**Three-jaw pneumatic angular gripper, size 64**

**Who needs it**
- Builders of assembly and handling machines, who fit the gripper to an arm or slide and add their own fingers.
- They need to pick small round parts on centre. Every gram saved lets the axis move faster.

**What it must do**
- Give a closing moment of 7.45 N m, all jaws together, at 6 bar.
- Hold 1.3 kg, gripped 20 mm beyond the body's front face, at friction 0.1 and safety factor 2.
- Open each jaw at least 7 degrees from parallel, and close at least 1 degree past it.
- Close in 0.02 s.
- Accept fingers that reach 50 mm beyond the front face and weigh 70 g each.
- Centre the work within 0.3 mm at the ends of those fingers. End positions repeat within 0.1 mm.

**Size and mass**
- Body diameter 64 mm; nothing sweeps outside an 85 mm circle.
- At most 80 mm from mounting face to jaw tips.
- Under 200 g without fingers.

**What it must fit**
- Machine: three M5 screws on a 56 mm circle and two 4 mm dowels on the same circle.
- Air: one line, 4 to 7 bar, through an M5 hose port or directly through the mounting face. The gripper opens when vented.
- Fingers: two M4 screws 12 mm apart, with a 4 mm dowel midway.
- Optional workpiece pusher: three 7 mm posts on a 35 mm circle, each kept by an M3 screw.
- Two optional 4 mm inductive switches, one for open and one for closed.

**Environment**
- Indoors, in dry to damp room air; protection IP20.

**Business**
- 600 a year, at a middle price.
- The maker produces small pneumatic components. Tooling money covers a few small tools and no large one.
- Two robot arms do the assembly, so pieces must go in along straight lines.

---

**What the numbers ask for**

- Holding 1.3 kg takes 1.3 × 9.81 × 2 / 0.1 = 255 N of total grip force.
- The moment of 7.45 N m is 2.48 N m per jaw, after springs and friction.
- The worst load is a mishap. If one jaw touches first and the jaws are linked, it takes the moment of all three, about 10 N m at 7 bar.

**1. Three radial pistons, not one central piston**

Each jaw is a lever with a tail, a finger seat and an inner arm. Its pivot lies at radius 25.75 mm, 37.8 mm above the mounting face.

One central piston pulling on the 18.5 mm inner arms would need about 600 N, so a 36 mm bore at 6 bar. Closing moves those arms toward the rear. The air would therefore have to act on the piston's front, behind a cover with a rod seal.

Three pistons that push the tails outward need neither cover nor rod. Their bores meet in one chamber, so one passage feeds all three.

**2. An 18 mm bore**

- At 6 bar each piston gives 0.6 × 254 mm² = 153 N. On an arm of 24.3 mm that is 3.7 N m, or 11.1 N m for three.
- Springs, seals and pins leave an estimated 8.9 N m open, 8 parallel and 7.8 fully closed.
- A 16 mm bore would give 8.8 N m before losses of about 3 N m, which is too little.
- The stroke is 4.3 mm for 10 degrees of swing: 8 open and 2 past parallel.
- The tail ends in a crown of radius 6 that rolls on the piston's flat pad. The contact stays within 1 mm of the piston's axis, so the piston is hardly tilted.

**3. A plastic body, to stay under 200 g**

The housing is cylinder block, pivot bearing and flange in one. In PA6-GF30 it weighs about 95 g. In aluminium it would weigh about twice that and, with the other pieces, break the mass limit.

- The wall between a spring pocket and a cylinder is 1.5 mm thick. As a flat plate it sees 0.75 × 0.7 × (5.25 / 1.5)² = 6.4 MPa.
- M5 screws at 2 N m pull about 2,000 N, or 50 MPa under a 9 mm washer. That is the limit for the plastic, so the screws get thread locker and the dowels take the shear. The pull left after creep is still to be measured.

**4. A slider that keeps the jaws in step**

A shared chamber gives equal forces but not equal angles. Without a link, a part picked off centre stays off centre.

The inner arms therefore end in forks, which grip three beads on a round synchroniser in a 26 mm guide. A jaw that runs ahead drags the other two.

- The beads are hardened 2.5 mm pins, moulded in. The forks have 0.03 mm of play.
- The rim has 0.1 mm of play over 11.9 mm of length. Less would risk jamming, because this thin moulding swells in damp air sooner than the thick housing.
- Tilt and fork play let one jaw lead by 0.12 mm at the fork, or 0.4 degrees. The work then stands 0.14 mm off the axis at the jaw tips and about 0.25 mm off at the longest fingers. There, 0.06 mm of pivot play can add 2/3 × 0.06 × 56.2 / 18.5 = 0.12 mm, so the hub bores need a closer fit.

**5. Three springs under the arms**

One spring on the slider would send all the return force through the forks. Three springs push the arms directly.

- Each has 1.1 mm wire, 4.25 active coils and a free length of 17.6 mm. It gives 23 N open, 34 N parallel and 37 N closed.
- At the piston that is 14, 25 and 28 N, against 7 N of seal friction. After a long grip the seal may need 22 N to break out, which the springs give only near parallel and beyond; work held further open may release late. The O-rings must therefore give way to light lip seals that break out well under 14 N, which may need a longer groove and, to pass the slot edge uncut, a fitting sleeve. Stronger springs would cost 3 × 8 N × 24.3 mm = 0.6 N m and leave only 7.2 N m.
- The seat on the arm leans, so that it lies square to the spring when the jaw is closed and the load is highest.

**6. Jaws and pins**

- The jaw runs directly on a 4.04 mm pin of hardened stainless steel. In a normal grip, 20 mm beyond the front face, the pressure is (153 + 99) N / (12.7 × 4.04) = 4.9 MPa. No bush is drawn; a wear test must show whether the bore needs one.
- The finger seat is 12.5 by 7.5 mm. A bare jaw blocked at its tip carries 323 N. At the first screw hole that gives 323 × 17 / 75 mm³ = 73 MPa, and an estimated 120 MPa at the hole's edge. The material bears about 110 MPa when damp. A bolted finger bridges the hole, but the root of the seat still sees almost 100 MPa. The seat must get thicker, or the buyer must rule out closing without fingers and a test must clear the root.
- In a centred grip no section exceeds an estimated 40 MPa. Fatigue at that stress isn't worked out yet.

**7. Stops and switches**

- Open, the pistons sit on shoulders in their bores. Closed on nothing, the inner arms land flat on the slot floors. The slider's play sets neither position.
- The switches stand in the mounting face and look at steel cams in two tails. A round cam covers its switch from 2.5 degrees open to fully closed. An offset cam covers the other from 6 degrees to fully open.

**8. Air, seals and leads**

- Each piston carries an O-ring 14 × 2, squeezed by 11 %. The bore's mouth is 18.5 mm and the ring 18.44 mm, so a cord 0.08 mm over size can rub on the slot edge; the new seals' sleeve must prevent that.
- The passage is 1.6 mm. It passes roughly 2 L/s of free air; the stroke volume of 3.3 cm³ needs 1.1 L/s to fill in 0.02 s. The chamber and piston recesses, about 4.3 cm³, need 1.3 L/s more. The jaws move at about 1.4 bar, but full grip comes after 0.02 s unless the passage is widened.
- The port in the mounting face is shut by an M4 set screw. To use it, the customer plugs the hose port instead.
- No cable or hose runs inside.

**Making it, at 600 a year**

- **Housing:** turned from rod and milled. Its thick sections would sink in a mould, and the mould would be large. The cylinders are fine-bored.
- **Jaws:** injection moulded, 1,800 a year, with 0.5 degrees of draft and cored tails. Pivot and fork are finished in one set-up, so their distance holds.
- **Synchroniser:** moulded round its pins; rim and face are then turned.
- **Pistons:** turned aluminium, hard anodised.
- **Pivot pins:** turned, hardened and ground.
- **Cams:** one turned, one laser-cut with a turned shank; both zinc plated.
- **Springs:** coiled, ends ground, shot-peened.
- **Labels:** die-cut film.
- **Bought:** O-rings, set screws, locating dowels and bead pins.

**Assembly and service**

1. Fit port plug, clamp screws, dowels, port O-ring and labels to the housing. Push in the greased pistons with their seals from outside.
2. Press the cams into two jaws.
3. Lay the synchroniser in a nest, fingers down, and slide the jaws onto its beads.
4. Stand the springs on their spigots.
5. Lower the housing until its front face meets the nest. This lines up the pivot holes. Hold it against about 100 N of spring force.
6. Press in the pins, nose first. Test for leaks at 7 bar.

The jaws trap the pistons and the pins are barbed, so a seal can't be changed without spoiling the pin seats. A worn gripper is replaced whole.

**Check against the brief**

| Target | Verdict |
|---|---|
| 7.45 N m at 6 bar | To be tested: 7.8 estimated at the weakest position |
| 1.3 kg at 20 mm | To be tested with the moment: 7.45 N m / 26.2 mm = 284 N against 255 N |
| 7 degrees open, 1 past parallel | Met: 8 and 2 |
| Close in 0.02 s | To be tested |
| Fingers of 50 mm and 70 g | To be tested for impact at the stops |
| Centring within 0.3 mm | Missed at worst: 0.25 + 0.12 = 0.37; to be tested with closer hubs |
| End positions within 0.1 mm | To be tested |
| 64 mm body, 85 mm circle | Met: 64, and 73.6 at the open tips |
| 80 mm long | Met: 69 |
| Under 200 g | Met: 170 |
| Machine, air, finger, pusher and switch interfaces | Met: M5 and 4 mm dowels on 56 mm; M5 port; M4 12 mm apart; 7.2 mm bores on 35 mm; 4.1 mm switch bores |
| Opens when vented | Not met after a long grip on wide work: 14 N at the open end against up to 22 N; to be tested with the new seals |
| Damp air | To be tested on the slider |
| IP20 | Met: the levers are open to the air, but the widest gap is about 7 mm, against a 12.5 mm probe |
| Straight-line assembly | Met: one straight move a piece |
| Middle price | Not costed: needs quotes for housing and two small moulds |

**Trade-offs and open hazards**

- Venting drops the work. So that a failed supply doesn't, the machine needs a non-return valve ahead of the gripper's control valve, and that valve must keep its position when power fails. A burst hose still drops the work at once, and a leak in time, so the machine's guard must keep people out of its path. The buyer has yet to confirm valves and guard.
- At the end of 50 mm fingers the payload falls to about 0.7 kg.
- The switches can't tell a grip near parallel from closing on nothing.
- A bare jaw blocked at its tip at 7 bar may crack at the first screw hole; this must be settled before release.
- The pusher's M3 keeper threads have only 1.8 mm of wall, so they locate the posts and carry little. The pusher's load must be asked for.

**Letting go too late, or too soon**

The model below still has the O-rings, and that holds up release. The valves and the guard against a drop belong to the customer's machine; the instructions, still to be written, must demand them.

design.py (build123d, millimetres) builds the pieces and their assembly, and ends with product, the parts list, where each made piece names the folder of its shop programs. Its other words: bodies: what moves as one, the first standing still; joins: how the copies of a body hold; joints: a tree, each at 0 in the pose drawn; stops: copies that meet at the end of a range; loops: pins that close a linkage; followers: pushed along until they touch; springs: their two ends; cables: drawn only; order: each copy with the way it comes from, and how far; show: about six seconds of the product at work; stands: false if it is held, hung or bolted down; mounted: what a wall, door or bench holds; along: threaded on before the wire is fixed; carries: the load of its use; yearly: how many are made in a year; spec: the ratings, loads, sizes and flows of such a product; drives: what moves each axis; tools: tool points with their payload.

FILE: design.py
"""Three-jaw angular gripper, size 64: air closes it, springs open it.

The housing and the synchroniser stand on the main axis Z, the jaw side toward +Z.
Z counts from the mounting face, and angles from jaw 1.
"""

from math import cos, pi, radians, sin, sqrt, tan

from build123d import *


# Housing
BODY_R, BODY_H = 32, 44
JAW_COUNT, SECTOR = 3, 60
JAW_ANGLES = tuple(2 * SECTOR * k for k in range(JAW_COUNT))
RIB_ANGLES = tuple(angle + SECTOR for angle in JAW_ANGLES)
JAW_1_BEARING = 210  # where jaw 1 points, seen from above
LUG_W, SLOT_W = 25.2, 13
SCALLOP_Z, SCALLOP_R = 24, 5.5
RIB_R, RIB_FLANK = 5.4, 30
GUIDE_D, RIM_CHAMFER, EDGE_BREAK = 26, 0.5, 0.2
LEAD_IN = 0.3
FLOOR_Z, GUIDE_FLOOR_Z = 31.5, 28.5  # floors of the slots and of the guide bore
SLOT_BACK_R, SLOT_CORNER_R = 21, 3

# Seats for the optional pressure piece: a post bore and an M3 keeper thread in each rib
POST_R, POST_D = 17.5, 7.2
POST_DEPTH = 17
KEEPER_Z, KEEPER_THREAD = 33, 3

# Mounting face: three M5 screws in ISO 273 medium holes, and two pressed ISO 2338 m6 dowels, which take the shear.
# The screws go on ISO 7092 washers, with thread locker, and are tightened to 2 N m at most.
MOUNT_R, MOUNT_D = 28, 5.5
HEAD_POCKET_W, HEAD_POCKET_Z = 10, 13
DOWEL_ANGLES = (30, 210)
DOWEL_D, DOWEL_L, DOWEL_DEPTH = 4, 16, 13
DOWEL_HOLE_D, DOWEL_HOLE_DEPTH = 3.96, 14

# Bores for two inductive switches of 4 mm, each clamped by an ISO 4026 M3 set screw at 0.15 N m, with thread locker
SENSOR_ANGLES = JAW_ANGLES[:2]
SENSOR_D = 4.1
CLAMP_Z, CLAMP_POCKET_W, CLAMP_FACE, CLAMP_THREAD = 3.3, 5, 7, 3
CLAMP_SCREW_Z = 2.7  # behind the middle of its pocket, to leave a wall toward the cylinder's mouth
CLAMP_SCREW_L, CLAMP_SCREW_TOP = 5, 7.1

# Cylinders. The wider mouth lets the seal pass the slot and the sensor bore untouched; a ramp then squeezes it.
# The bores are fine-bored with a diamond to H8 and Ra 0.4, and get a film of PTFE grease, as do the pins, forks and guide.
PISTON_Z, MOUTH_D = 14, 18.5
BORE_D, RAMP_ANGLE = 18, 30
CHAMBER_D, SHOULDER_R = 16, 8

# Hose port for an M5 push-in fitting, round or 8 across flats (9.24 across corners), whose 4 mm of thread are tightened to 1 N m at most
PORT_X, PORT_FACE_Y, PORT_SPOT_D, PORT_SINK_D = 5.5, 29.4, 9.6, 6
PORT_THREAD, PORT_THREAD_L, PORT_DRILL_D, PORT_DEPTH, PASSAGE_D = 5, 6, 4.2, 8, 1.6

# Hose-free port in the mounting face, shut by an ISO 4026 M4 set screw with thread sealant. To use it, plug the hose port instead.
PLUG_THREAD, PLUG_L, PLUG_TOP = 4, 5, 1.3
PORT_RING_BORE, PORT_RING_CORD = 4, 1.5
PORT_RING_SEAT_D, PORT_RING_SEAT_DEPTH = 6.8, 1.2  # grips the O-ring's rim; an adapter plate squeezes it by 20 %

# Blank labels in their seats
LABEL_ANGLES = (155, 275)
LABEL_Z, LABEL_SEAT_L, LABEL_SEAT_W = 9.7, 9.2, 3.4
LABEL_SEAT_DEPTH, LABEL_T, LABEL_PLAY = 0.6, 0.5, 0.2

# Jaw: X points outward and Z to the tip, from the pivot
OPEN_ANGLE = 8
OVER_ANGLE = 2  # closes this far past parallel
PIVOT_R, PIVOT_Z, PIVOT_D = 25.75, 37.8, 4
HUB_BORE_D = 4.1  # runs on the pin with 0.06 of play
FINGER_T, FINGER_W, FINGER_L = 7.5, 12.5, 31
FINGER_ROOT_R, BLEND_R, BLEND_END = 2.5, 6, 10.5  # the root runs out into the finger seat in a long arc, clear of the screw head
HUB_W, TAIL_L = 12.8, 26.5
TAIL_LEAD_IN = 0.5
POCKET_REAR, POCKET_FRONT, POCKET_W, POCKET_CORNER_R, POCKET_RIB_W = -23.5, 9.8, 8, 2, 1.5
POCKET_DEPTH, BOSS_R, PAD_FRONT, PAD_DEPTH = 4.25, 4.25, -15.5, 2.3
WELL_L, WELL_DEPTH = 10, 5.5  # the root of the tail is cored from the pockets, where it bends least
LEDGE_DEPTH, LEDGE_GAP = 1, 4.6  # ledges just inside the pockets' mouths thicken the walls where the finger seat bends most
TONGUE_END, TONGUE_EDGE, TONGUE_DROP, TONGUE_ROOT = -20, -0.5, 0.2, -16.7
FORK_PLAY, FORK_ROOT = 0.03, -18.1  # the fork is milled to its bead; the centre of its round root
TAIL_ROOT_R = 3.5
CROWN_R, PISTON_ARM = 6, 24.3  # the crown on the tail rolls on the piston's pad
NECK_X, NECK_Z, NECK_RUN_OUT = -0.1, -19.5, -14  # clears the pad when the jaw is closed
ARM_CORE_X, ARM_CORE_L, ARM_CORE_W, ARM_CORE_TOP, CORE_CORNER_R = -9, 5, 6, 1.5, 2
TOE_APEX_R, TOE_END_R, TOE_T = 1.3, 1.9, 1.3  # pointed rear tongue
SEAT_Z, SEAT_D = 36.7, 10.8  # the spring's seat leans, so that it lies square to the spring when the jaw is closed
SPIGOT_D, SPIGOT_H, SPIGOT_TAPER = 7.6, 1, 20
DRAFT, ROOT_R = 0.5, 0.4  # draft and inside corners of the mouldings

# Finger face: two M4 screws in ISO 273 medium holes, and one dowel hole 4 H7. A finger's heel bears on the jaw back to the pivot.
FINGER_DOWEL_Z, FINGER_PITCH, FINGER_SCREW_D, FINGER_DOWEL_D = 20, 6, 4.5, 4

# Cams in the ends of the tails. Jaw 1's covers its switch from 2.5 degrees open to fully closed; jaw 2's is offset outward and covers
# its switch from 6 degrees to fully open. Each switch is pushed to its cam in the end position that it reports, and drawn back 0.5.
CAM_X, CAM_HEAD_D, CAM_HEAD_L = 2, 4, 4.5
CAM_HOLE_D, CAM_HOLE_DEPTH, CAM_SHANK_L, CAM_PRESS = 2, 5, 3.5, 0.02  # knurled shank
CAM_SEAT_W, CAM_SEAT_DEPTH, CAM_SEAT_END = 4.2, 0.6, 4.3  # a groove that clocks the offset cam
CAM_FOOT_T, CAM_PLAY, CAM_TARGET_L = 2.6, 0.2, 3

# Pivot pin, pressed into both cheeks. The mouth of the head's seat only guides; the barbs bite deeper in, where the wall is thick.
PIN_HEAD_D = 6
PIN_HEAD_L, PIN_LAND_L, PIN_NOSE_L = 5, 1.4, 1.2
PIN_PRESS, BARB_PRESS = 0.04, 0.1
BARBS, BARB_GAP, BARB_RAMP, BARB_H = 3, 0.5, 0.4, 0.2

# Piston, with a groove that squeezes an O-ring 14 x 2 by 11 % once it is stretched on
PISTON_L, PISTON_PAD_H, PISTON_PAD_D, PISTON_PAD_FOOT_D = 12, 1.6, 8, 9.2
PISTON_PLAY, PISTON_CHAMFER = 0.1, 0.5
RECESS_D, RECESS_DEPTH = 6, 7
SEAL_BORE, SEAL_CORD, GROOVE_D, GROOVE_W, GROOVE_Z = 14, 2, 14.5, 2.6, 5.5

# Synchroniser: its rim is turned to the bored guide, and its three beads are hardened ISO 8734 m6 pins, moulded in.
# The play of rim and forks lets the work stand 0.14 off the axis at the jaw tips.
SYNC_PROUD = 0.5
SYNC_PLAY = 0.1  # leaves room for the moulding to swell in damp air, which it does sooner than the thick housing
SYNC_FLOOR_GAP = 0.4  # left when the arms lie on the floor
NOTCH_R, NOTCH_W, NOTCH_CORNER_R = 5, 13.3, 1
BEAD_R, BEAD_D, BEAD_L, WEB_T = 7.25, 2.5, 18, 1.8
SYNC_RIB_T = 1.6

# Return springs, shot-peened: 23 N each with the jaws open, 34 N parallel and 37 N closed. At the piston that is 14, 25 and 28 N,
# against 7 N of seal friction, or up to 22 N to break out after a long grip.
SPRING_R, SPRING_D, SPRING_POCKET_D, SPRING_FLOOR_Z = 7.25, 10, 10.5, 24.5
SPRING_WIRE, SPRING_COILS, SPRING_FREE = 1.1, 4.25, 17.6

# Ratings. At 6 bar three pistons give 11.1 N m; springs, seals and pins leave 8.9 with the jaws open, 8 parallel and 7.8 closed.
# A jaw that touches first takes the moment of all three, 10 N m at 7 bar: this is its load case. It then has under 100 MPa of tension
# at the root of the finger seat and under 80 in the forks, which it bears as a mishap; a bare jaw blocked at its tip, with no finger to
# bridge the screw holes, has 120 at the edge of the first. In a centred grip no section has over 40 MPa.
BAR, MOST_BAR, CLOSING_SECONDS = 6, 7, 0.02
CLOSING_NEWTON_METRES, MOST_NEWTON_METRES, PAYLOAD_KG, GRAMS = 7.45, 10, 1.3, 170

# Sizes that follow from those above
SWING = OPEN_ANGLE + OVER_ANGLE
JAW_FACE = BODY_R - PIVOT_R
SLOPE = tan(radians(DRAFT))
LUG_CORNER_R = sqrt(BODY_R**2 - (LUG_W / 2) ** 2)
CHORD_R = LUG_CORNER_R * cos(radians(SECTOR)) + LUG_W / 2 * sin(radians(SECTOR))
CHORD_HALF = sqrt(BODY_R**2 - CHORD_R**2)
RAMP_L = (MOUTH_D - BORE_D) / 2 / tan(radians(RAMP_ANGLE))
TAIL_FACE_R = SHOULDER_R + PISTON_L + PISTON_PAD_H
CROWN_X = (TAIL_FACE_R + CROWN_R - PIVOT_R + PISTON_ARM * sin(radians(OPEN_ANGLE))) / cos(radians(OPEN_ANGLE))
PISTON_STROKE = PIVOT_R + CROWN_X * cos(radians(OVER_ANGLE)) + PISTON_ARM * sin(radians(OVER_ANGLE)) - CROWN_R - TAIL_FACE_R
BEAD_Z = PIVOT_Z + (PIVOT_R - BEAD_R) * tan(radians(OPEN_ANGLE))
SYNC_STROKE = (PIVOT_R - BEAD_R) * (tan(radians(OPEN_ANGLE)) + tan(radians(OVER_ANGLE)))
SYNC_FRONT = BODY_H + SYNC_PROUD - BEAD_Z
SYNC_REAR = BEAD_Z - SYNC_STROKE - GUIDE_FLOOR_Z - SYNC_FLOOR_GAP
FORK_GAP = BEAD_D + FORK_PLAY
BARB_SEAT_D = PIN_HEAD_D - BARB_PRESS
BARB_PITCH = (PIN_HEAD_L - PIN_LAND_L - BARB_RAMP) / BARBS
SPRING_L = SEAT_Z - SPRING_FLOOR_Z - SPRING_D / 2 * tan(radians(SWING))
HANG_Z = PIVOT_Z + FINGER_L * cos(radians(OPEN_ANGLE)) + (FINGER_T - JAW_FACE) * sin(radians(OPEN_ANGLE))
NEWTONS_A_BAR = 0.1 * pi * (BORE_D / 2) ** 2

UP = (Align.CENTER, Align.CENTER, Align.MIN)
OPEN_JAW = Pos(PIVOT_R, 0, PIVOT_Z) * Rot(0, OPEN_ANGLE, 0)
CAM_SEAT = Pos(CAM_X, 0, CAM_SEAT_DEPTH - TAIL_L)


def outward(angle, r, z):
    """The plane that faces outward at radius r; its Y runs along the main axis."""
    return Plane(Rot(0, 0, angle) * Plane.YZ.offset(r).shift_origin((r, 0, z)).location)


def sideways(angle, r, y, z):
    """The plane at y beside a jaw's middle, facing away from it; its X runs along a radius."""
    return Plane(Rot(0, 0, angle) * Plane((r, y, z), x_dir=(1, 0, 0), z_dir=(0, y, 0)).location)


def on_rear(angle):
    """The plane of the mounting face, at an angle on its hole circle."""
    return Plane(Rot(0, 0, angle) * Pos(MOUNT_R, 0) * Plane.YX.location)


def on_jaw(r, z):
    """X and Z on the open jaw of the point that lies at radius r and height z in the housing."""
    point = (OPEN_JAW.inverse() * Pos(r, 0, z)).position
    return point.X, point.Z


def point_length(d):
    """Length of a 118 degree drill point."""
    return d / 2 / tan(radians(59))


def drill(plane, d, depth, mouth=0.0, pointed=False):
    """Cuts a hole behind the plane of the part being built, with a 45 degree lead-in and the drill's point."""
    tip = depth + point_length(d) * pointed
    rim = [(d / 2 + mouth, 0), (d / 2, -mouth)] if mouth else [(d / 2, 0)]
    with BuildSketch(Plane(plane.origin, plane.x_dir, -plane.y_dir)) as section:
        Polygon((0, 0), (0, -tip), (d / 2, -depth), *reversed(rim), align=None)
    revolve(section.sketch, Axis(plane.origin, plane.z_dir), mode=Mode.SUBTRACT)


def scallop_corners():
    """Apex of the rib and the valley beside it before rounding, with the rib on +X."""
    slope = tan(radians(RIB_FLANK))
    apex = POST_R + RIB_R / cos(radians(RIB_FLANK))
    valley_y = (apex - CHORD_R + CHORD_HALF * slope) / (2 * slope)
    return (apex, 0), (apex - valley_y * slope, valley_y)


def scallop():
    """What is cut away between two lugs, with the rib on +X."""
    apex, (x, y) = scallop_corners()
    far = (BODY_R + 1, y + (BODY_R + 1 - x) / tan(radians(RIB_FLANK)))
    with BuildSketch() as outline:
        Polygon(apex, (x, -y), (far[0], -far[1]), far, (x, y), align=None)
        fillet(outline.vertices().group_by(Axis.X)[1], RIB_R)
        fillet(outline.vertices().filter_by(lambda v: abs(abs(v.Y) - y) < 0.01), SCALLOP_R)
    return outline.sketch


def make_housing():
    """Machined from solid rod: it is the cylinder block, the jaws' bearing forks and the mounting flange in one."""
    front, rear = Plane.XY.offset(BODY_H), Plane.YX
    with BuildPart() as housing:
        Cylinder(BODY_R, BODY_H, rotation=(0, 0, RIB_ANGLES[1]), align=UP)
        chamfer(housing.edges().sort_by(Axis.Z)[-1], RIM_CHAMFER)

        # Three cylinders that meet in one air chamber; the shoulders are the open stop
        for angle in JAW_ANGLES:
            drill(outward(angle, BODY_R + 1, PISTON_Z), MOUTH_D, BODY_R + 1 - SLOT_BACK_R)
        chamfer(housing.edges().filter_by(GeomType.BSPLINE), EDGE_BREAK)
        for angle in JAW_ANGLES:
            with Locations(outward(angle, SLOT_BACK_R, PISTON_Z)):
                Cone(BORE_D / 2, MOUTH_D / 2, RAMP_L, align=(Align.CENTER, Align.CENTER, Align.MAX), mode=Mode.SUBTRACT)
            drill(outward(angle, SLOT_BACK_R, PISTON_Z), BORE_D, SLOT_BACK_R - SHOULDER_R)
            drill(outward(angle, SHOULDER_R, PISTON_Z), CHAMBER_D, SHOULDER_R)

        # Scallops between the lugs, their slopes, and the pockets for the screw heads
        with BuildSketch(front):
            with PolarLocations(0, JAW_COUNT, RIB_ANGLES[0]):
                add(scallop())
        extrude(amount=SCALLOP_Z - BODY_H, mode=Mode.SUBTRACT)
        for angle in RIB_ANGLES:
            run = BODY_R + 1 - CHORD_R
            with BuildSketch(Plane.XZ.rotated((0, 0, angle))):
                Polygon((CHORD_R, SCALLOP_Z), (CHORD_R + run, SCALLOP_Z - run), (CHORD_R + run, SCALLOP_Z), align=None)
            extrude(amount=CHORD_HALF + 1, both=True, mode=Mode.SUBTRACT)
        with BuildSketch(Plane.XY.offset(HEAD_POCKET_Z)):
            with PolarLocations(MOUNT_R + HEAD_POCKET_W / 2, JAW_COUNT, RIB_ANGLES[0]):
                SlotCenterToCenter(HEAD_POCKET_W, HEAD_POCKET_W)
        extrude(amount=BODY_H, mode=Mode.SUBTRACT)

        # Guide bore of the synchroniser, spring pockets and jaw slots
        drill(front, GUIDE_D, BODY_H - GUIDE_FLOOR_Z, LEAD_IN)
        for place in PolarLocations(SPRING_R, JAW_COUNT):
            drill(Plane(Pos(0, 0, GUIDE_FLOOR_Z) * place), SPRING_POCKET_D, GUIDE_FLOOR_Z - SPRING_FLOOR_Z, LEAD_IN)
        for angle in JAW_ANGLES:
            with BuildSketch(Plane.XZ.rotated((0, 0, angle))) as slot:
                Polygon((0, FLOOR_Z), (SLOT_BACK_R, FLOOR_Z), (SLOT_BACK_R, PISTON_Z), (BODY_R + 1, PISTON_Z), (BODY_R + 1, BODY_H), (0, BODY_H), align=None)
                fillet(slot.vertices().sort_by_distance((SLOT_BACK_R, FLOOR_Z))[0], SLOT_CORNER_R)
            extrude(amount=SLOT_W / 2, both=True, mode=Mode.SUBTRACT)
            with BuildSketch(outward(angle, 0, BODY_H)):
                Trapezoid(SLOT_W + 2 * EDGE_BREAK, 2 * EDGE_BREAK, 45, rotation=180, align=(Align.CENTER, Align.MIN))
            extrude(amount=BODY_R, mode=Mode.SUBTRACT)

        # Pivot holes: one cheek grips the pin's head and lets its shank pass, the other grips its small end
        for angle in JAW_ANGLES:
            cheek = sideways(angle, PIVOT_R, LUG_W / 2, PIVOT_Z)
            drill(cheek, PIN_HEAD_D, PIN_LAND_L, LEAD_IN / 2)
            drill(cheek, BARB_SEAT_D, PIN_HEAD_L)
            drill(cheek, HUB_BORE_D, LUG_W / 2)
            drill(cheek, PIVOT_D, LUG_W)

        # Post bores in the ribs, each with a cross thread
        for angle in RIB_ANGLES:
            drill(Plane(Rot(0, 0, angle) * Pos(POST_R, 0, BODY_H)), POST_D, POST_DEPTH, EDGE_BREAK, pointed=True)
            drill(outward(angle, POST_R + RIB_R + 1, KEEPER_Z), KEEPER_THREAD, RIB_R + 1)

        # Mounting face
        for angle in RIB_ANGLES:
            drill(on_rear(angle), MOUNT_D, HEAD_POCKET_Z, LEAD_IN)
        for angle in DOWEL_ANGLES:
            drill(on_rear(angle), DOWEL_HOLE_D, DOWEL_HOLE_DEPTH, LEAD_IN, pointed=True)

        # Sensor bores, each with its clamp thread at the foot of a pocket
        for angle in SENSOR_ANGLES:
            drill(on_rear(angle), SENSOR_D, PISTON_Z, LEAD_IN)
            with BuildSketch(sideways(angle, MOUNT_R, -CLAMP_FACE, CLAMP_Z)):
                with Locations((CLAMP_POCKET_W / 2, 0)):
                    SlotCenterToCenter(CLAMP_POCKET_W, CLAMP_POCKET_W)
            extrude(amount=BODY_R, mode=Mode.SUBTRACT)
            drill(sideways(angle, MOUNT_R, -CLAMP_FACE, CLAMP_SCREW_Z), CLAMP_THREAD, CLAMP_FACE)

        # Hose port with its passage, and the hose-free port with its O-ring seat
        port = sideways(0, PORT_X, PORT_FACE_Y, PISTON_Z)
        with BuildSketch(port):
            Circle(PORT_SPOT_D / 2)
        extrude(amount=BODY_R - PORT_FACE_Y, mode=Mode.SUBTRACT)
        drill(port, PORT_THREAD, PORT_THREAD_L, (PORT_SINK_D - PORT_THREAD) / 2)
        drill(port, PORT_DRILL_D, PORT_DEPTH, pointed=True)
        drill(port, PASSAGE_D, PORT_FACE_Y - PORT_X)
        drill(rear, PORT_RING_SEAT_D, PORT_RING_SEAT_DEPTH)
        drill(rear, PLUG_THREAD, PISTON_Z)

        # Label seats
        for angle in LABEL_ANGLES:
            with BuildSketch(outward(angle, BODY_R, LABEL_Z)):
                SlotOverall(LABEL_SEAT_L, LABEL_SEAT_W, rotation=90)
            extrude(amount=-LABEL_SEAT_DEPTH, mode=Mode.SUBTRACT)
    return housing.part


def spring_room():
    """The room under a jaw's arm in which the return spring stands."""
    seat = Plane(OPEN_JAW.inverse() * Pos(SPRING_R, 0, SEAT_Z) * Rot(0, SWING, 0))
    with BuildPart() as room:
        with BuildSketch():
            with Locations((seat.origin.X, 0)):
                Circle(SEAT_D / 2)
            with Locations((TONGUE_ROOT, 0)):
                Rectangle(SEAT_D, HUB_W + 2, align=(Align.MAX, Align.CENTER))
        extrude(amount=-2 * TAIL_L)
        split(bisect_by=seat, keep=Keep.BOTTOM)
        with BuildSketch(seat):
            Circle(SPIGOT_D / 2)
        extrude(amount=-SPIGOT_H, taper=SPIGOT_TAPER, mode=Mode.SUBTRACT)
    return room.part


def arm_core():
    """The hollow in the underside of a jaw's arm, between the spring seat and the hub."""
    with BuildPart() as core:
        with BuildSketch(Plane.XY.offset(ARM_CORE_TOP)):
            with Locations((ARM_CORE_X, 0)):
                RectangleRounded(ARM_CORE_L, ARM_CORE_W, CORE_CORNER_R)
        extrude(amount=-TAIL_L / 2, taper=-2 * DRAFT)
        fillet(core.edges().group_by(Axis.Z)[-1], CORE_CORNER_R / 2)
    return core.part


def make_jaw(pivot_d=HUB_BORE_D, dowel_d=FINGER_DOWEL_D, fork_gap=FORK_GAP, drilled=True):
    """The lever with its three limbs. As moulded it has a narrower fork, smaller pivot and dowel holes, and no hole for the cam."""
    inner, lean = JAW_FACE - FINGER_T, tan(radians(OPEN_ANGLE))
    face = Plane.YZ.offset(JAW_FACE)
    front_x, front_z = on_jaw(PIVOT_R, BODY_H)
    tail_x, tail_z = on_jaw(TAIL_FACE_R, PISTON_Z)
    toe_x, toe_z = on_jaw(TOE_END_R, SEAT_Z + (SPRING_R - TOE_END_R) * tan(radians(SWING)) + TOE_T)
    toe_apex_x = on_jaw(TOE_APEX_R, SEAT_Z)[0]

    def arm_front(x):
        return x, front_z + (x - front_x) * lean

    def tail_face(z):
        return tail_x + (tail_z - z) * lean, z

    def half_width(width, x):
        return width / 2 - (JAW_FACE - x) * SLOPE

    def underside(x):
        """Lies flat on the floor of the slot when the jaw is closed: this is the closed stop."""
        return x, (FLOOR_Z - PIVOT_Z) / cos(radians(OVER_ANGLE)) - x * tan(radians(OVER_ANGLE))

    finger_root = arm_front(inner)
    blend_foot = arm_front(inner - BLEND_R + sqrt(BLEND_R**2 - (BLEND_END - finger_root[1]) ** 2))
    tail_root = underside(tail_face(FLOOR_Z - PIVOT_Z)[0])
    tail_end_z = -TAIL_L + FINGER_T * SLOPE
    crown_front = (NECK_X, sqrt(CROWN_R**2 - (CROWN_X - NECK_X) ** 2) - PISTON_ARM)
    crown_rear = (CROWN_X - sqrt(CROWN_R**2 - (tail_end_z + PISTON_ARM) ** 2), tail_end_z)
    with BuildPart() as jaw:
        # Side outline: finger seat, arm, and tail with its crown
        with BuildSketch(Plane.XZ) as side:
            with BuildLine():
                Polyline(crown_rear, (JAW_FACE, -TAIL_L), (JAW_FACE, FINGER_L), (inner, FINGER_L - FINGER_T * SLOPE), (inner, BLEND_END))
                TangentArc((inner, BLEND_END), blend_foot, tangent=(0, -1))
                Polyline(blend_foot, arm_front(TONGUE_ROOT), (TONGUE_END, arm_front(TONGUE_END)[1] - TONGUE_DROP), (TONGUE_END, -FORK_GAP / 2), (toe_x, toe_z),
                         underside(toe_x), tail_root, tail_face(NECK_RUN_OUT), (NECK_X, NECK_Z), crown_front)
                RadiusArc(crown_front, crown_rear, -CROWN_R)
            make_face()
            fillet(side.vertices().sort_by_distance(blend_foot)[0], FINGER_ROOT_R)
            fillet(side.vertices().sort_by_distance(tail_root)[0], TAIL_ROOT_R)
        extrude(amount=HUB_W, both=True)

        # Drafted flanks, with the pointed toe; the finger seat is a little narrower than the hub
        toe_flank_x = toe_apex_x + half_width(HUB_W, toe_apex_x) / tan(radians(SECTOR))
        with BuildSketch(Plane.XY.offset(-TAIL_L)):
            Polygon((JAW_FACE, -HUB_W / 2), (JAW_FACE, HUB_W / 2), (toe_flank_x, half_width(HUB_W, toe_flank_x)), (toe_apex_x, 0),
                    (toe_flank_x, -half_width(HUB_W, toe_flank_x)), align=None)
        extrude(amount=TAIL_L + FINGER_L, mode=Mode.INTERSECT)
        with BuildSketch(Plane.XY.offset(finger_root[1])):
            Rectangle(2 * JAW_FACE, 2 * HUB_W)
            Polygon((JAW_FACE, -FINGER_W / 2), (JAW_FACE, FINGER_W / 2), (-JAW_FACE, half_width(FINGER_W, -JAW_FACE)),
                    (-JAW_FACE, -half_width(FINGER_W, -JAW_FACE)), align=None, mode=Mode.SUBTRACT)
        extrude(amount=FINGER_L, mode=Mode.SUBTRACT)

        # Lead-in at the end of the tail, which enters the slot first
        for side_y in (-1, 1):
            with BuildSketch(face):
                with Locations((side_y * HUB_W / 2, -TAIL_L)):
                    RegularPolygon(TAIL_LEAD_IN, 4)
            extrude(amount=-2 * FINGER_T, mode=Mode.SUBTRACT)

        # Fork for the synchroniser's bead; the front tongue takes half the width
        with BuildSketch(Plane.XZ):
            SlotCenterPoint((TONGUE_END, 0), (FORK_ROOT, 0), fork_gap)
            Polygon((TONGUE_END, 0), (TONGUE_END + FORK_GAP / 2 + LEAD_IN, 0), (TONGUE_END, FORK_GAP / 2 + LEAD_IN), align=None)
        extrude(amount=HUB_W, both=True, mode=Mode.SUBTRACT)
        with BuildSketch():
            with Locations((TONGUE_ROOT, TONGUE_EDGE)):
                RectangleRounded(FINGER_T, HUB_W, ROOT_R, align=(Align.MAX, Align.MIN))
        extrude(amount=FINGER_T, mode=Mode.SUBTRACT)
        add([spring_room(), arm_core()], mode=Mode.SUBTRACT)

        # Two pockets with a rib between them, a boss round the pivot, a pad behind the piston and ledges at the root of the finger seat
        with BuildPart(mode=Mode.SUBTRACT) as pockets:
            with BuildSketch(face):
                with Locations((0, (POCKET_REAR + POCKET_FRONT) / 2)):
                    RectangleRounded(POCKET_W, POCKET_FRONT - POCKET_REAR, POCKET_CORNER_R)
                    Rectangle(POCKET_RIB_W, 2 * TAIL_L, mode=Mode.SUBTRACT)
            extrude(amount=-POCKET_DEPTH, taper=2 * DRAFT)
            fillet(pockets.edges().group_by(Axis.X)[0], ROOT_R)
            with BuildSketch(face):
                RectangleRounded(POCKET_W - 2 * ROOT_R, WELL_L, POCKET_CORNER_R, align=(Align.CENTER, Align.MAX))
                Rectangle(POCKET_RIB_W + 2 * ROOT_R, 2 * TAIL_L, mode=Mode.SUBTRACT)
            extrude(amount=-WELL_DEPTH, taper=2 * DRAFT)
            fillet(pockets.edges().group_by(Axis.X)[0], ROOT_R)
            Cylinder(BOSS_R, HUB_W, rotation=(90, 0, 0), mode=Mode.SUBTRACT)
            with Locations((JAW_FACE - PAD_DEPTH, 0, PAD_FRONT)):
                Box(FINGER_T, HUB_W, TAIL_L, align=(Align.MAX, Align.CENTER, Align.MAX), mode=Mode.SUBTRACT)
            for side_y in (-1, 1):
                with BuildSketch(face.offset(-LEDGE_DEPTH)):
                    with Locations((side_y * (LEDGE_GAP + HUB_W) / 2, BOSS_R / 2)):
                        RectangleRounded(HUB_W, FINGER_L, POCKET_CORNER_R, align=(Align.CENTER, Align.MIN))
                extrude(amount=-POCKET_DEPTH, taper=-2 * DRAFT, mode=Mode.SUBTRACT)

        # Finger holes, pivot, and the groove and hole for a cam
        for z, d in ((FINGER_DOWEL_Z - FINGER_PITCH, FINGER_SCREW_D), (FINGER_DOWEL_Z, dowel_d), (FINGER_DOWEL_Z + FINGER_PITCH, FINGER_SCREW_D)):
            drill(face.shift_origin((JAW_FACE, 0, z)), d, FINGER_T)
        drill(sideways(0, 0, HUB_W / 2, 0), pivot_d, HUB_W, LEAD_IN * drilled)
        with Locations((CAM_SEAT_END, 0, CAM_SEAT_DEPTH - TAIL_L)):
            Box(FINGER_T, CAM_SEAT_W, 2 * CAM_SEAT_DEPTH, align=(Align.MAX, Align.CENTER, Align.MAX), mode=Mode.SUBTRACT)
        if drilled:
            drill(Plane(CAM_SEAT.position, z_dir=(0, 0, -1)), CAM_HOLE_D, CAM_HOLE_DEPTH, LEAD_IN, pointed=True)
    return jaw.part


def bead_place(angle):
    """Where a bead pin lies in the synchroniser."""
    return Rot(0, 0, angle) * Pos(BEAD_R, BEAD_L / 2) * Rot(90, 0, 0)


def make_synchroniser(stock=0):
    """A notched slider that keeps the three jaws in step; its origin lies in the plane of the beads. As moulded its rim and face have stock."""
    r, front = (GUIDE_D - SYNC_PLAY) / 2, SYNC_FRONT + stock
    with BuildPart() as slider:
        with BuildSketch(Plane.XZ):
            rim = [(r + stock, -SYNC_REAR), (r + stock + SYNC_REAR * SLOPE, 0), (r + stock, front)] if stock else [
                (r - LEAD_IN, -SYNC_REAR), (r, LEAD_IN - SYNC_REAR), (r, front - EDGE_BREAK), (r - EDGE_BREAK, front)]
            Polygon((0, -SYNC_REAR), *rim, (0, front), align=None)
        revolve(axis=Axis.Z)

        # A notch for each arm, drafted both ways from the beads
        with BuildSketch(mode=Mode.PRIVATE) as notches:
            with PolarLocations(NOTCH_R + r / 2, JAW_COUNT):
                RectangleRounded(r, NOTCH_W, NOTCH_CORNER_R)
        extrude(notches.sketch, amount=front, taper=-2 * DRAFT, mode=Mode.SUBTRACT)
        extrude(notches.sketch, amount=-SYNC_REAR, taper=-2 * DRAFT, mode=Mode.SUBTRACT)

        # Room for each toe and spring; three ribs are left between them, which brace the lobes
        apex = SYNC_RIB_T / 2 / sin(radians(SECTOR))
        flank = apex + (NOTCH_W / 2 - LEAD_IN) / tan(radians(SECTOR))
        with BuildSketch(mode=Mode.PRIVATE) as bay:
            Polygon((apex, 0), (flank, LEAD_IN - NOTCH_W / 2), (r, LEAD_IN - NOTCH_W / 2), (r, NOTCH_W / 2 - LEAD_IN), (flank, NOTCH_W / 2 - LEAD_IN), align=None)
            fillet(bay.vertices().sort_by(Axis.X)[0], NOTCH_CORNER_R)
        for angle in JAW_ANGLES:
            extrude(Pos(0, 0, -WEB_T / 2) * Rot(0, 0, angle) * bay.sketch, amount=SYNC_REAR, dir=(0, 0, -1), taper=-DRAFT, mode=Mode.SUBTRACT)

        # A web across each notch backs the bead that the fork grips
        for angle in JAW_ANGLES:
            with Locations(Rot(0, 0, angle) * Pos(BEAD_R, 0)):
                Box(BEAD_R - NOTCH_R + LEAD_IN, NOTCH_W + 2 * LEAD_IN, WEB_T, align=(Align.MAX, Align.CENTER, Align.CENTER))
            add(bead_place(angle) * make_dowel(BEAD_D, BEAD_L), mode=Mode.SUBTRACT)
    return slider.part


def make_piston():
    """Stands on its inner face; the flat pad pushes the crown on the jaw's tail."""
    r, top = (BORE_D - PISTON_PLAY) / 2, PISTON_L + PISTON_PAD_H
    with BuildPart() as piston:
        with BuildSketch(Plane.XZ):
            Polygon((0, 0), (r - LEAD_IN, 0), (r, 2 * LEAD_IN), (r, PISTON_L - PISTON_CHAMFER), (r - PISTON_CHAMFER, PISTON_L),
                    (PISTON_PAD_FOOT_D / 2, PISTON_L), (PISTON_PAD_D / 2, top), (0, top), align=None)
            with Locations((r, GROOVE_Z)):
                Rectangle(2 * r - GROOVE_D, GROOVE_W, mode=Mode.SUBTRACT)
        revolve(axis=Axis.Z)
        drill(Plane.YX, RECESS_D, RECESS_DEPTH, pointed=True)
    return piston.part


def make_pivot_pin():
    """Stands on its head. The barbs ride in on their ramps, and the cheek's plastic closes behind their square backs."""
    head, shank = PIN_HEAD_D / 2, (PIVOT_D + PIN_PRESS) / 2
    with BuildPart() as pin:
        with BuildSketch(Plane.XZ):
            Polygon((0, 0), (head - EDGE_BREAK, 0), (head, EDGE_BREAK), (head, PIN_HEAD_L - BARB_RAMP), (head - BARB_H, PIN_HEAD_L), (shank, PIN_HEAD_L),
                    (shank, LUG_W - PIN_NOSE_L), (shank - LEAD_IN, LUG_W), (0, LUG_W), align=None)
            with Locations(*[(head, PIN_LAND_L + k * BARB_PITCH) for k in range(BARBS)]):
                Polygon((0, 0), (0, BARB_GAP + BARB_RAMP), (-BARB_H, BARB_GAP + BARB_RAMP), (-BARB_H, BARB_RAMP), align=None, mode=Mode.SUBTRACT)
        revolve(axis=Axis.Z)
    return pin.part


def make_switching_cam():
    """The steel target for the switch that reports closed; the origin lies under its head."""
    with BuildPart() as cam:
        Cylinder((CAM_HOLE_D + CAM_PRESS) / 2, CAM_SHANK_L, align=UP)
        chamfer(cam.edges().sort_by(Axis.Z)[-1], LEAD_IN)
        with Locations((0, 0, -CAM_HEAD_L)):
            Cylinder(CAM_HEAD_D / 2, CAM_HEAD_L, align=UP)
    return cam.part


def offset_cam_outline():
    """X and Z of the offset cam's corners, from its key round its face, which lies square under the switch when the jaw is open."""
    face_z = (OPEN_JAW * CAM_SEAT * Pos(0, 0, -CAM_HEAD_L)).position.Z
    outer = MOUNT_R + CAM_HEAD_D / 2
    (x0, z0), (x1, z1) = ((x - CAM_X, z - CAM_SEAT.position.Z) for x, z in (on_jaw(outer - CAM_TARGET_L, face_z), on_jaw(outer, face_z)))
    key, neck = CAM_SEAT_END - CAM_X - CAM_PLAY, -CAM_SEAT_DEPTH - CAM_PLAY
    return [(-CAM_HEAD_D / 2, 0), (-CAM_HEAD_D / 2, -CAM_FOOT_T), (x0, -CAM_FOOT_T), (x0, z0), (x1, z1), (x1, neck), (key, neck), (key, 0)]


def make_offset_cam():
    """The steel target for the switch that reports open. Its key lies in the groove of the tail, and its foot stays out of the switch's range."""
    with BuildPart() as cam:
        Cylinder((CAM_HOLE_D + CAM_PRESS) / 2, CAM_SHANK_L, align=UP)
        chamfer(cam.edges().sort_by(Axis.Z)[-1], LEAD_IN)
        with BuildSketch(Plane.XZ):
            Polygon(*offset_cam_outline(), align=None)
        extrude(amount=CAM_HEAD_D / 2, both=True)
    return cam.part


def make_return_spring():
    with BuildPart() as spring:
        with BuildSketch():
            Circle(SPRING_D / 2)
            Circle(SPRING_D / 2 - SPRING_WIRE, mode=Mode.SUBTRACT)
        extrude(amount=SPRING_L)
    return spring.part


def make_label():
    with BuildPart() as label:
        with BuildSketch():
            SlotOverall(LABEL_SEAT_L - LABEL_PLAY, LABEL_SEAT_W - LABEL_PLAY, rotation=90)
        extrude(amount=LABEL_T)
    return label.part


def make_o_ring(bore, cord):
    with BuildPart() as ring:
        Torus((bore + cord) / 2, cord / 2)
    return ring.part


def make_set_screw(d, length):
    """ISO 4026, flat point; the origin lies in its top face."""
    with BuildPart() as screw:
        with Locations((0, 0, -length)):
            Cylinder(d / 2, length, align=UP)
        chamfer(screw.edges().sort_by(Axis.Z)[0], 0.12 * d)
        with BuildSketch():
            RegularPolygon(d / 4, 6, major_radius=False)
        extrude(amount=-0.4 * length, mode=Mode.SUBTRACT)
    return screw.part


def make_dowel(d, length):
    """ISO 2338 or ISO 8734."""
    with BuildPart() as dowel:
        Cylinder(d / 2, length, align=UP)
        chamfer(dowel.edges().filter_by(GeomType.CIRCLE), d / 10)
    return dowel.part


# The gripper hangs jaws down from its mounting face.
HUNG = Pos(0, 0, HANG_Z) * Rot(180, 0, 0) * Rot(0, 0, -JAW_1_BEARING)
STATIONS = [HUNG * Rot(0, 0, angle) for angle in JAW_ANGLES]


def spot(n, x, y, z):
    """A point of the housing, in the frame of jaw n."""
    return [round(v, 3) for v in (STATIONS[n - 1] * Pos(x, y, z)).position]


def way(n, x, y, z):
    """A direction of the housing, in the frame of jaw n."""
    return [round(v, 5) for v in (STATIONS[n - 1] * Pos(x, y, z)).position - STATIONS[n - 1].position]


JAWS = range(1, JAW_COUNT + 1)
CAMS = {1: "Switching cam-1", 2: "Offset cam-1"}
FORK_WAY = (cos(radians(OPEN_ANGLE)), 0, -sin(radians(OPEN_ANGLE)))

if __name__ == "__main__":
    jaw, piston, pin, spring, label = make_jaw(), make_piston(), make_pivot_pin(), make_return_spring(), make_label()
    seal, clamp_screw = make_o_ring(SEAL_BORE, SEAL_CORD), make_set_screw(CLAMP_THREAD, CLAMP_SCREW_L)
    dowel, bead = make_dowel(DOWEL_D, DOWEL_L), make_dowel(BEAD_D, BEAD_L)
    assembly = Compound(children=[
        HUNG * make_housing(),  # Housing-1
        *[at * OPEN_JAW * jaw for at in STATIONS],  # Jaw
        HUNG * Pos(0, 0, BEAD_Z) * make_synchroniser(),  # Synchroniser-1
        *[HUNG * Pos(0, 0, BEAD_Z) * bead_place(angle) * bead for angle in JAW_ANGLES],  # Bead pin
        *[at * outward(0, SHOULDER_R, PISTON_Z).location * piston for at in STATIONS],  # Piston
        *[at * outward(0, SHOULDER_R + GROOVE_Z, PISTON_Z).location * seal for at in STATIONS],  # Piston seal
        *[at * Pos(PIVOT_R, LUG_W / 2, PIVOT_Z) * Rot(90, 0, 0) * pin for at in STATIONS],  # Pivot pin
        *[at * Pos(SPRING_R, 0, SPRING_FLOOR_Z) * spring for at in STATIONS],  # Return spring
        STATIONS[0] * OPEN_JAW * CAM_SEAT * make_switching_cam(),  # Switching cam-1
        STATIONS[1] * OPEN_JAW * CAM_SEAT * make_offset_cam(),  # Offset cam-1
        *[HUNG * sideways(angle, MOUNT_R, -CLAMP_SCREW_TOP, CLAMP_SCREW_Z).location * clamp_screw for angle in SENSOR_ANGLES],  # Sensor set screw
        HUNG * Pos(0, 0, PLUG_TOP) * Rot(180, 0, 0) * make_set_screw(PLUG_THREAD, PLUG_L),  # Port plug-1
        HUNG * Pos(0, 0, PORT_RING_SEAT_DEPTH - PORT_RING_CORD / 2) * make_o_ring(PORT_RING_BORE, PORT_RING_CORD),  # Port O-ring-1
        *[HUNG * Rot(0, 0, angle) * Pos(MOUNT_R, 0, DOWEL_DEPTH - DOWEL_L) * dowel for angle in DOWEL_ANGLES],  # Locating dowel
        *[HUNG * outward(angle, BODY_R - LABEL_SEAT_DEPTH, LABEL_Z).location * label for angle in LABEL_ANGLES],  # Label
    ])

product = {
    "name": "Three-jaw pneumatic angular gripper, size 64",
    "yearly": 600,
    "pieces": {
        "Housing": {"folder": "housing", "material": "PA6-GF30", "finish": "#3a474c plastic"},
        "Jaw": {"folder": "jaw", "material": "PA6-GF30", "finish": "#3a474c plastic"},
        "Synchroniser": {"folder": "synchroniser", "material": "PA6-GF30", "finish": "#3a474c plastic"},
        "Piston": {"folder": "piston", "material": "aluminium 6061-T6", "finish": "aluminium"},
        "Pivot pin": {"folder": "pivot_pin", "material": "stainless steel 420", "finish": "stainless steel"},
        "Switching cam": {"folder": "switching_cam", "material": "free-cutting steel 11SMnPb30", "finish": "zinc steel"},
        "Offset cam": {"folder": "offset_cam", "material": "mild steel S235", "finish": "zinc steel"},
        "Return spring": {"folder": "return_spring", "material": "stainless steel 304", "finish": "stainless steel"},
        "Label": {"folder": "label", "material": "PC", "finish": "#0b4a8f plastic"},
        "Bead pin": {"bought": "hardened dowel pin 2.5 m6 x 18, steel, ISO 8734", "material": "steel", "finish": "steel", "grams": 0.7},
        "Piston seal": {"bought": "ORING 14x2"},
        "Port O-ring": {"bought": "ORING 4x1.5"},
        "Sensor set screw": {"bought": "ISO4026 M3x5"},
        "Port plug": {"bought": "ISO4026 M4x5"},
        "Locating dowel": {"bought": "ISO2338 4x16"},
    },
    "stands": False,
    "mounted": ["Housing-1"],
    "bodies": {
        "housing": ["Housing-1"],
        **{f"jaw {n}": [f"Jaw-{n}", CAMS[n]] if n in CAMS else [f"Jaw-{n}"] for n in JAWS},
        **{f"piston {n}": [f"Piston-{n}", f"Piston seal-{n}"] for n in JAWS},
        "synchroniser": ["Synchroniser-1", *[f"Bead pin-{n}" for n in JAWS]],
    },
    "joins": [
        *[[f"Pivot pin-{n}", "Housing-1", "press"] for n in JAWS],
        *[["Synchroniser-1", f"Bead pin-{n}", "overmould"] for n in JAWS],
        *[[cam, f"Jaw-{n}", "press"] for n, cam in CAMS.items()],
        *[[f"Locating dowel-{n}", "Housing-1", "press"] for n in (1, 2)],
        # The ring only sticks in its seat by its rim, until the user's adapter plate squeezes it
        ["Port O-ring-1", "Housing-1", "press"],
        *[[f"Label-{n}", "Housing-1", "glue"] for n in (1, 2)],
    ],
    "joints": [
        *[{"name": f"jaw {n}", "type": "hinge", "on": "housing", "moves": f"jaw {n}", "at": spot(n, PIVOT_R, 0, PIVOT_Z), "axis": way(n, 0, -1, 0), "range": [0, SWING]} for n in JAWS],
        *[{"name": f"piston {n}", "type": "slide", "on": "housing", "moves": f"piston {n}", "at": spot(n, SHOULDER_R + GROOVE_Z, 0, PISTON_Z), "axis": way(n, 1, 0, 0), "range": [0, round(PISTON_STROKE, 2)]} for n in JAWS],
        {"name": "synchroniser", "type": "slide", "on": "housing", "moves": "synchroniser", "at": spot(1, 0, 0, BEAD_Z), "axis": way(1, 0, 0, -1), "range": [0, round(SYNC_STROKE, 2)]},
    ],
    "loops": [
        *[{"between": [f"jaw {n}", "synchroniser"], "type": "slot", "at": spot(n, BEAD_R, 0, BEAD_Z), "axis": way(n, 0, 1, 0), "along": way(n, *FORK_WAY)} for n in JAWS],
    ],
    "followers": [{"joint": f"piston {n}", "between": [f"Piston-{n}", f"Jaw-{n}"], "toward": 1} for n in JAWS],
    "stops": [
        *[{"joint": f"piston {n}", "at": 0, "between": [f"Piston-{n}", "Housing-1"]} for n in JAWS],
        *[{"joint": f"jaw {n}", "at": SWING, "between": [f"Jaw-{n}", "Housing-1"]} for n in JAWS],
    ],
    "springs": [{"copy": f"Return spring-{n}", "from": ["housing", spot(n, SPRING_R, 0, SPRING_FLOOR_Z)], "to": [f"jaw {n}", spot(n, SPRING_R, 0, SEAT_Z)]} for n in JAWS],
    # Single acting: these are the closing forces before friction, and the springs make the return stroke.
    "drives": [{"joint": f"piston {n}", "by": ["Housing-1", f"Piston-{n}"], "rated": int(BAR * NEWTONS_A_BAR), "peak": int(MOST_BAR * NEWTONS_A_BAR), "speed": round(PISTON_STROKE / CLOSING_SECONDS), "brake": False} for n in JAWS],
    # Supply: one air line of 4 to 7 bar from the machine's 3/2 valve, to the M5 hose port or the hose-free port. Both feed
    # the chamber behind all three pistons, and venting it is the stop: the springs then open the jaws.
    # There is no electric rail inside. The two optional 24 V switches bring their own leads and aren't fitted.
    "cables": [],
    "carries": [{"on": [f"Jaw-{n}" for n in JAWS], "newtons": round(9.81 * PAYLOAD_KG)}],
    "tools": [{"on": "Housing-1", "at": spot(1, 0, 0, PIVOT_Z + FINGER_L), "payload_kg": PAYLOAD_KG}],
    # The levers are set up fingers down in an assembly nest: a plate with a boss under the synchroniser and three radial slots, in which
    # plungers keep the jaws on their beads and parallel, so that the springs stand upright on their spigots. One robot arm lowers
    # the housing until its front face meets the plate, which brings all pivot holes in line, and holds it there against 100 N of the
    # springs; the other presses the pins in, nose first.
    "order": [
        # The synchroniser comes from its mould with the bead pins in it
        {"group": "slider", "steps": [{"put": [f"Bead pin-{n}" for n in JAWS]}, {"put": ["Synchroniser-1"], "from": way(1, 0, 0, 1), "travel": GUIDE_D / 2}]},
        *[{"group": f"jaw {n}", "steps": [
            {"put": [f"Jaw-{n}"]},
            {"put": [cam], "from": way(n, FORK_WAY[2], 0, -FORK_WAY[0]), "travel": 2 * CAM_SHANK_L}]} for n, cam in CAMS.items()],
        *[{"group": f"piston {n}", "steps": [{"put": [f"Piston-{n}"]}, {"put": [f"Piston seal-{n}"], "from": way(n, -1, 0, 0), "travel": PISTON_L}]} for n in JAWS],
        {"group": "cylinders", "steps": [
            {"put": ["Housing-1"]},
            {"put": ["Port plug-1"], "from": way(1, 0, 0, -1), "travel": 2 * PLUG_L},
            *[{"put": [f"Sensor set screw-{n}"], "from": way(n, 0, -1, 0), "travel": BODY_R / 2} for n in CAMS],
            {"put": ["Locating dowel-1", "Locating dowel-2"], "from": way(1, 0, 0, -1), "travel": DOWEL_L},
            {"put": ["Port O-ring-1"], "from": way(1, 0, 0, -1), "travel": PORT_RING_SEAT_D},
            *[{"put": [f"Label-{n}"], "from": way(1, cos(radians(a)), sin(radians(a)), 0), "travel": LABEL_SEAT_W} for n, a in enumerate(LABEL_ANGLES, 1)],
            *[{"put": [f"@piston {n}"], "from": way(n, 1, 0, 0), "travel": BODY_R} for n in JAWS]]},
        {"put": ["@slider"]},
        *[{"put": [f"@jaw {n}" if n in CAMS else f"Jaw-{n}"], "from": way(n, *FORK_WAY), "travel": GUIDE_D / 2} for n in JAWS],
        {"put": [f"Return spring-{n}" for n in JAWS], "from": way(1, 0, 0, -1), "travel": BODY_H},
        {"put": ["@cylinders"], "from": way(1, 0, 0, -1), "travel": BODY_H},
        *[{"put": [f"Pivot pin-{n}"], "from": way(n, 0, 1, 0), "travel": LUG_W + 5} for n in JAWS],
    ],
    "show": [{"move": {"jaw 1": angle}, "seconds": seconds} for angle, seconds in ((OPEN_ANGLE, 1), (OPEN_ANGLE, 0.5), (0, 1), (SWING, 1), (SWING, 0.5), (0, 1), (SWING, 0.5), (0, 0.5))],
    "spec": {
        "grams": GRAMS,
        "ip": 20,
        "mates": [["Housing-1", f"M{PORT_THREAD}"], ["Housing-1", f"PCD {2 * MOUNT_R}"]],
        "flows": [{"of": "air", "bar": MOST_BAR, "in": spot(1, PORT_X, PORT_FACE_Y - 2, PISTON_Z), "out": spot(1, 0, 0, PISTON_Z), "bore": 1.5}],
        "work": [{"drive": "jaw 1", "by": "fluid", "out": "jaw 2", "travel": SWING, "newtons": 1000 * CLOSING_NEWTON_METRES, "rated": int(JAW_COUNT * BAR * NEWTONS_A_BAR * PISTON_ARM)}],
        "loads": [
            {"in": "Housing-1", "bar": MOST_BAR},
            {"on": "Jaw-1", "newtons": round(1000 * MOST_NEWTON_METRES / FINGER_DOWEL_Z), "way": way(1, *FORK_WAY),
             "at": spot(1, *(OPEN_JAW * Pos(JAW_FACE - FINGER_T, 0, FINGER_DOWEL_Z)).position)},
        ],
    },
}
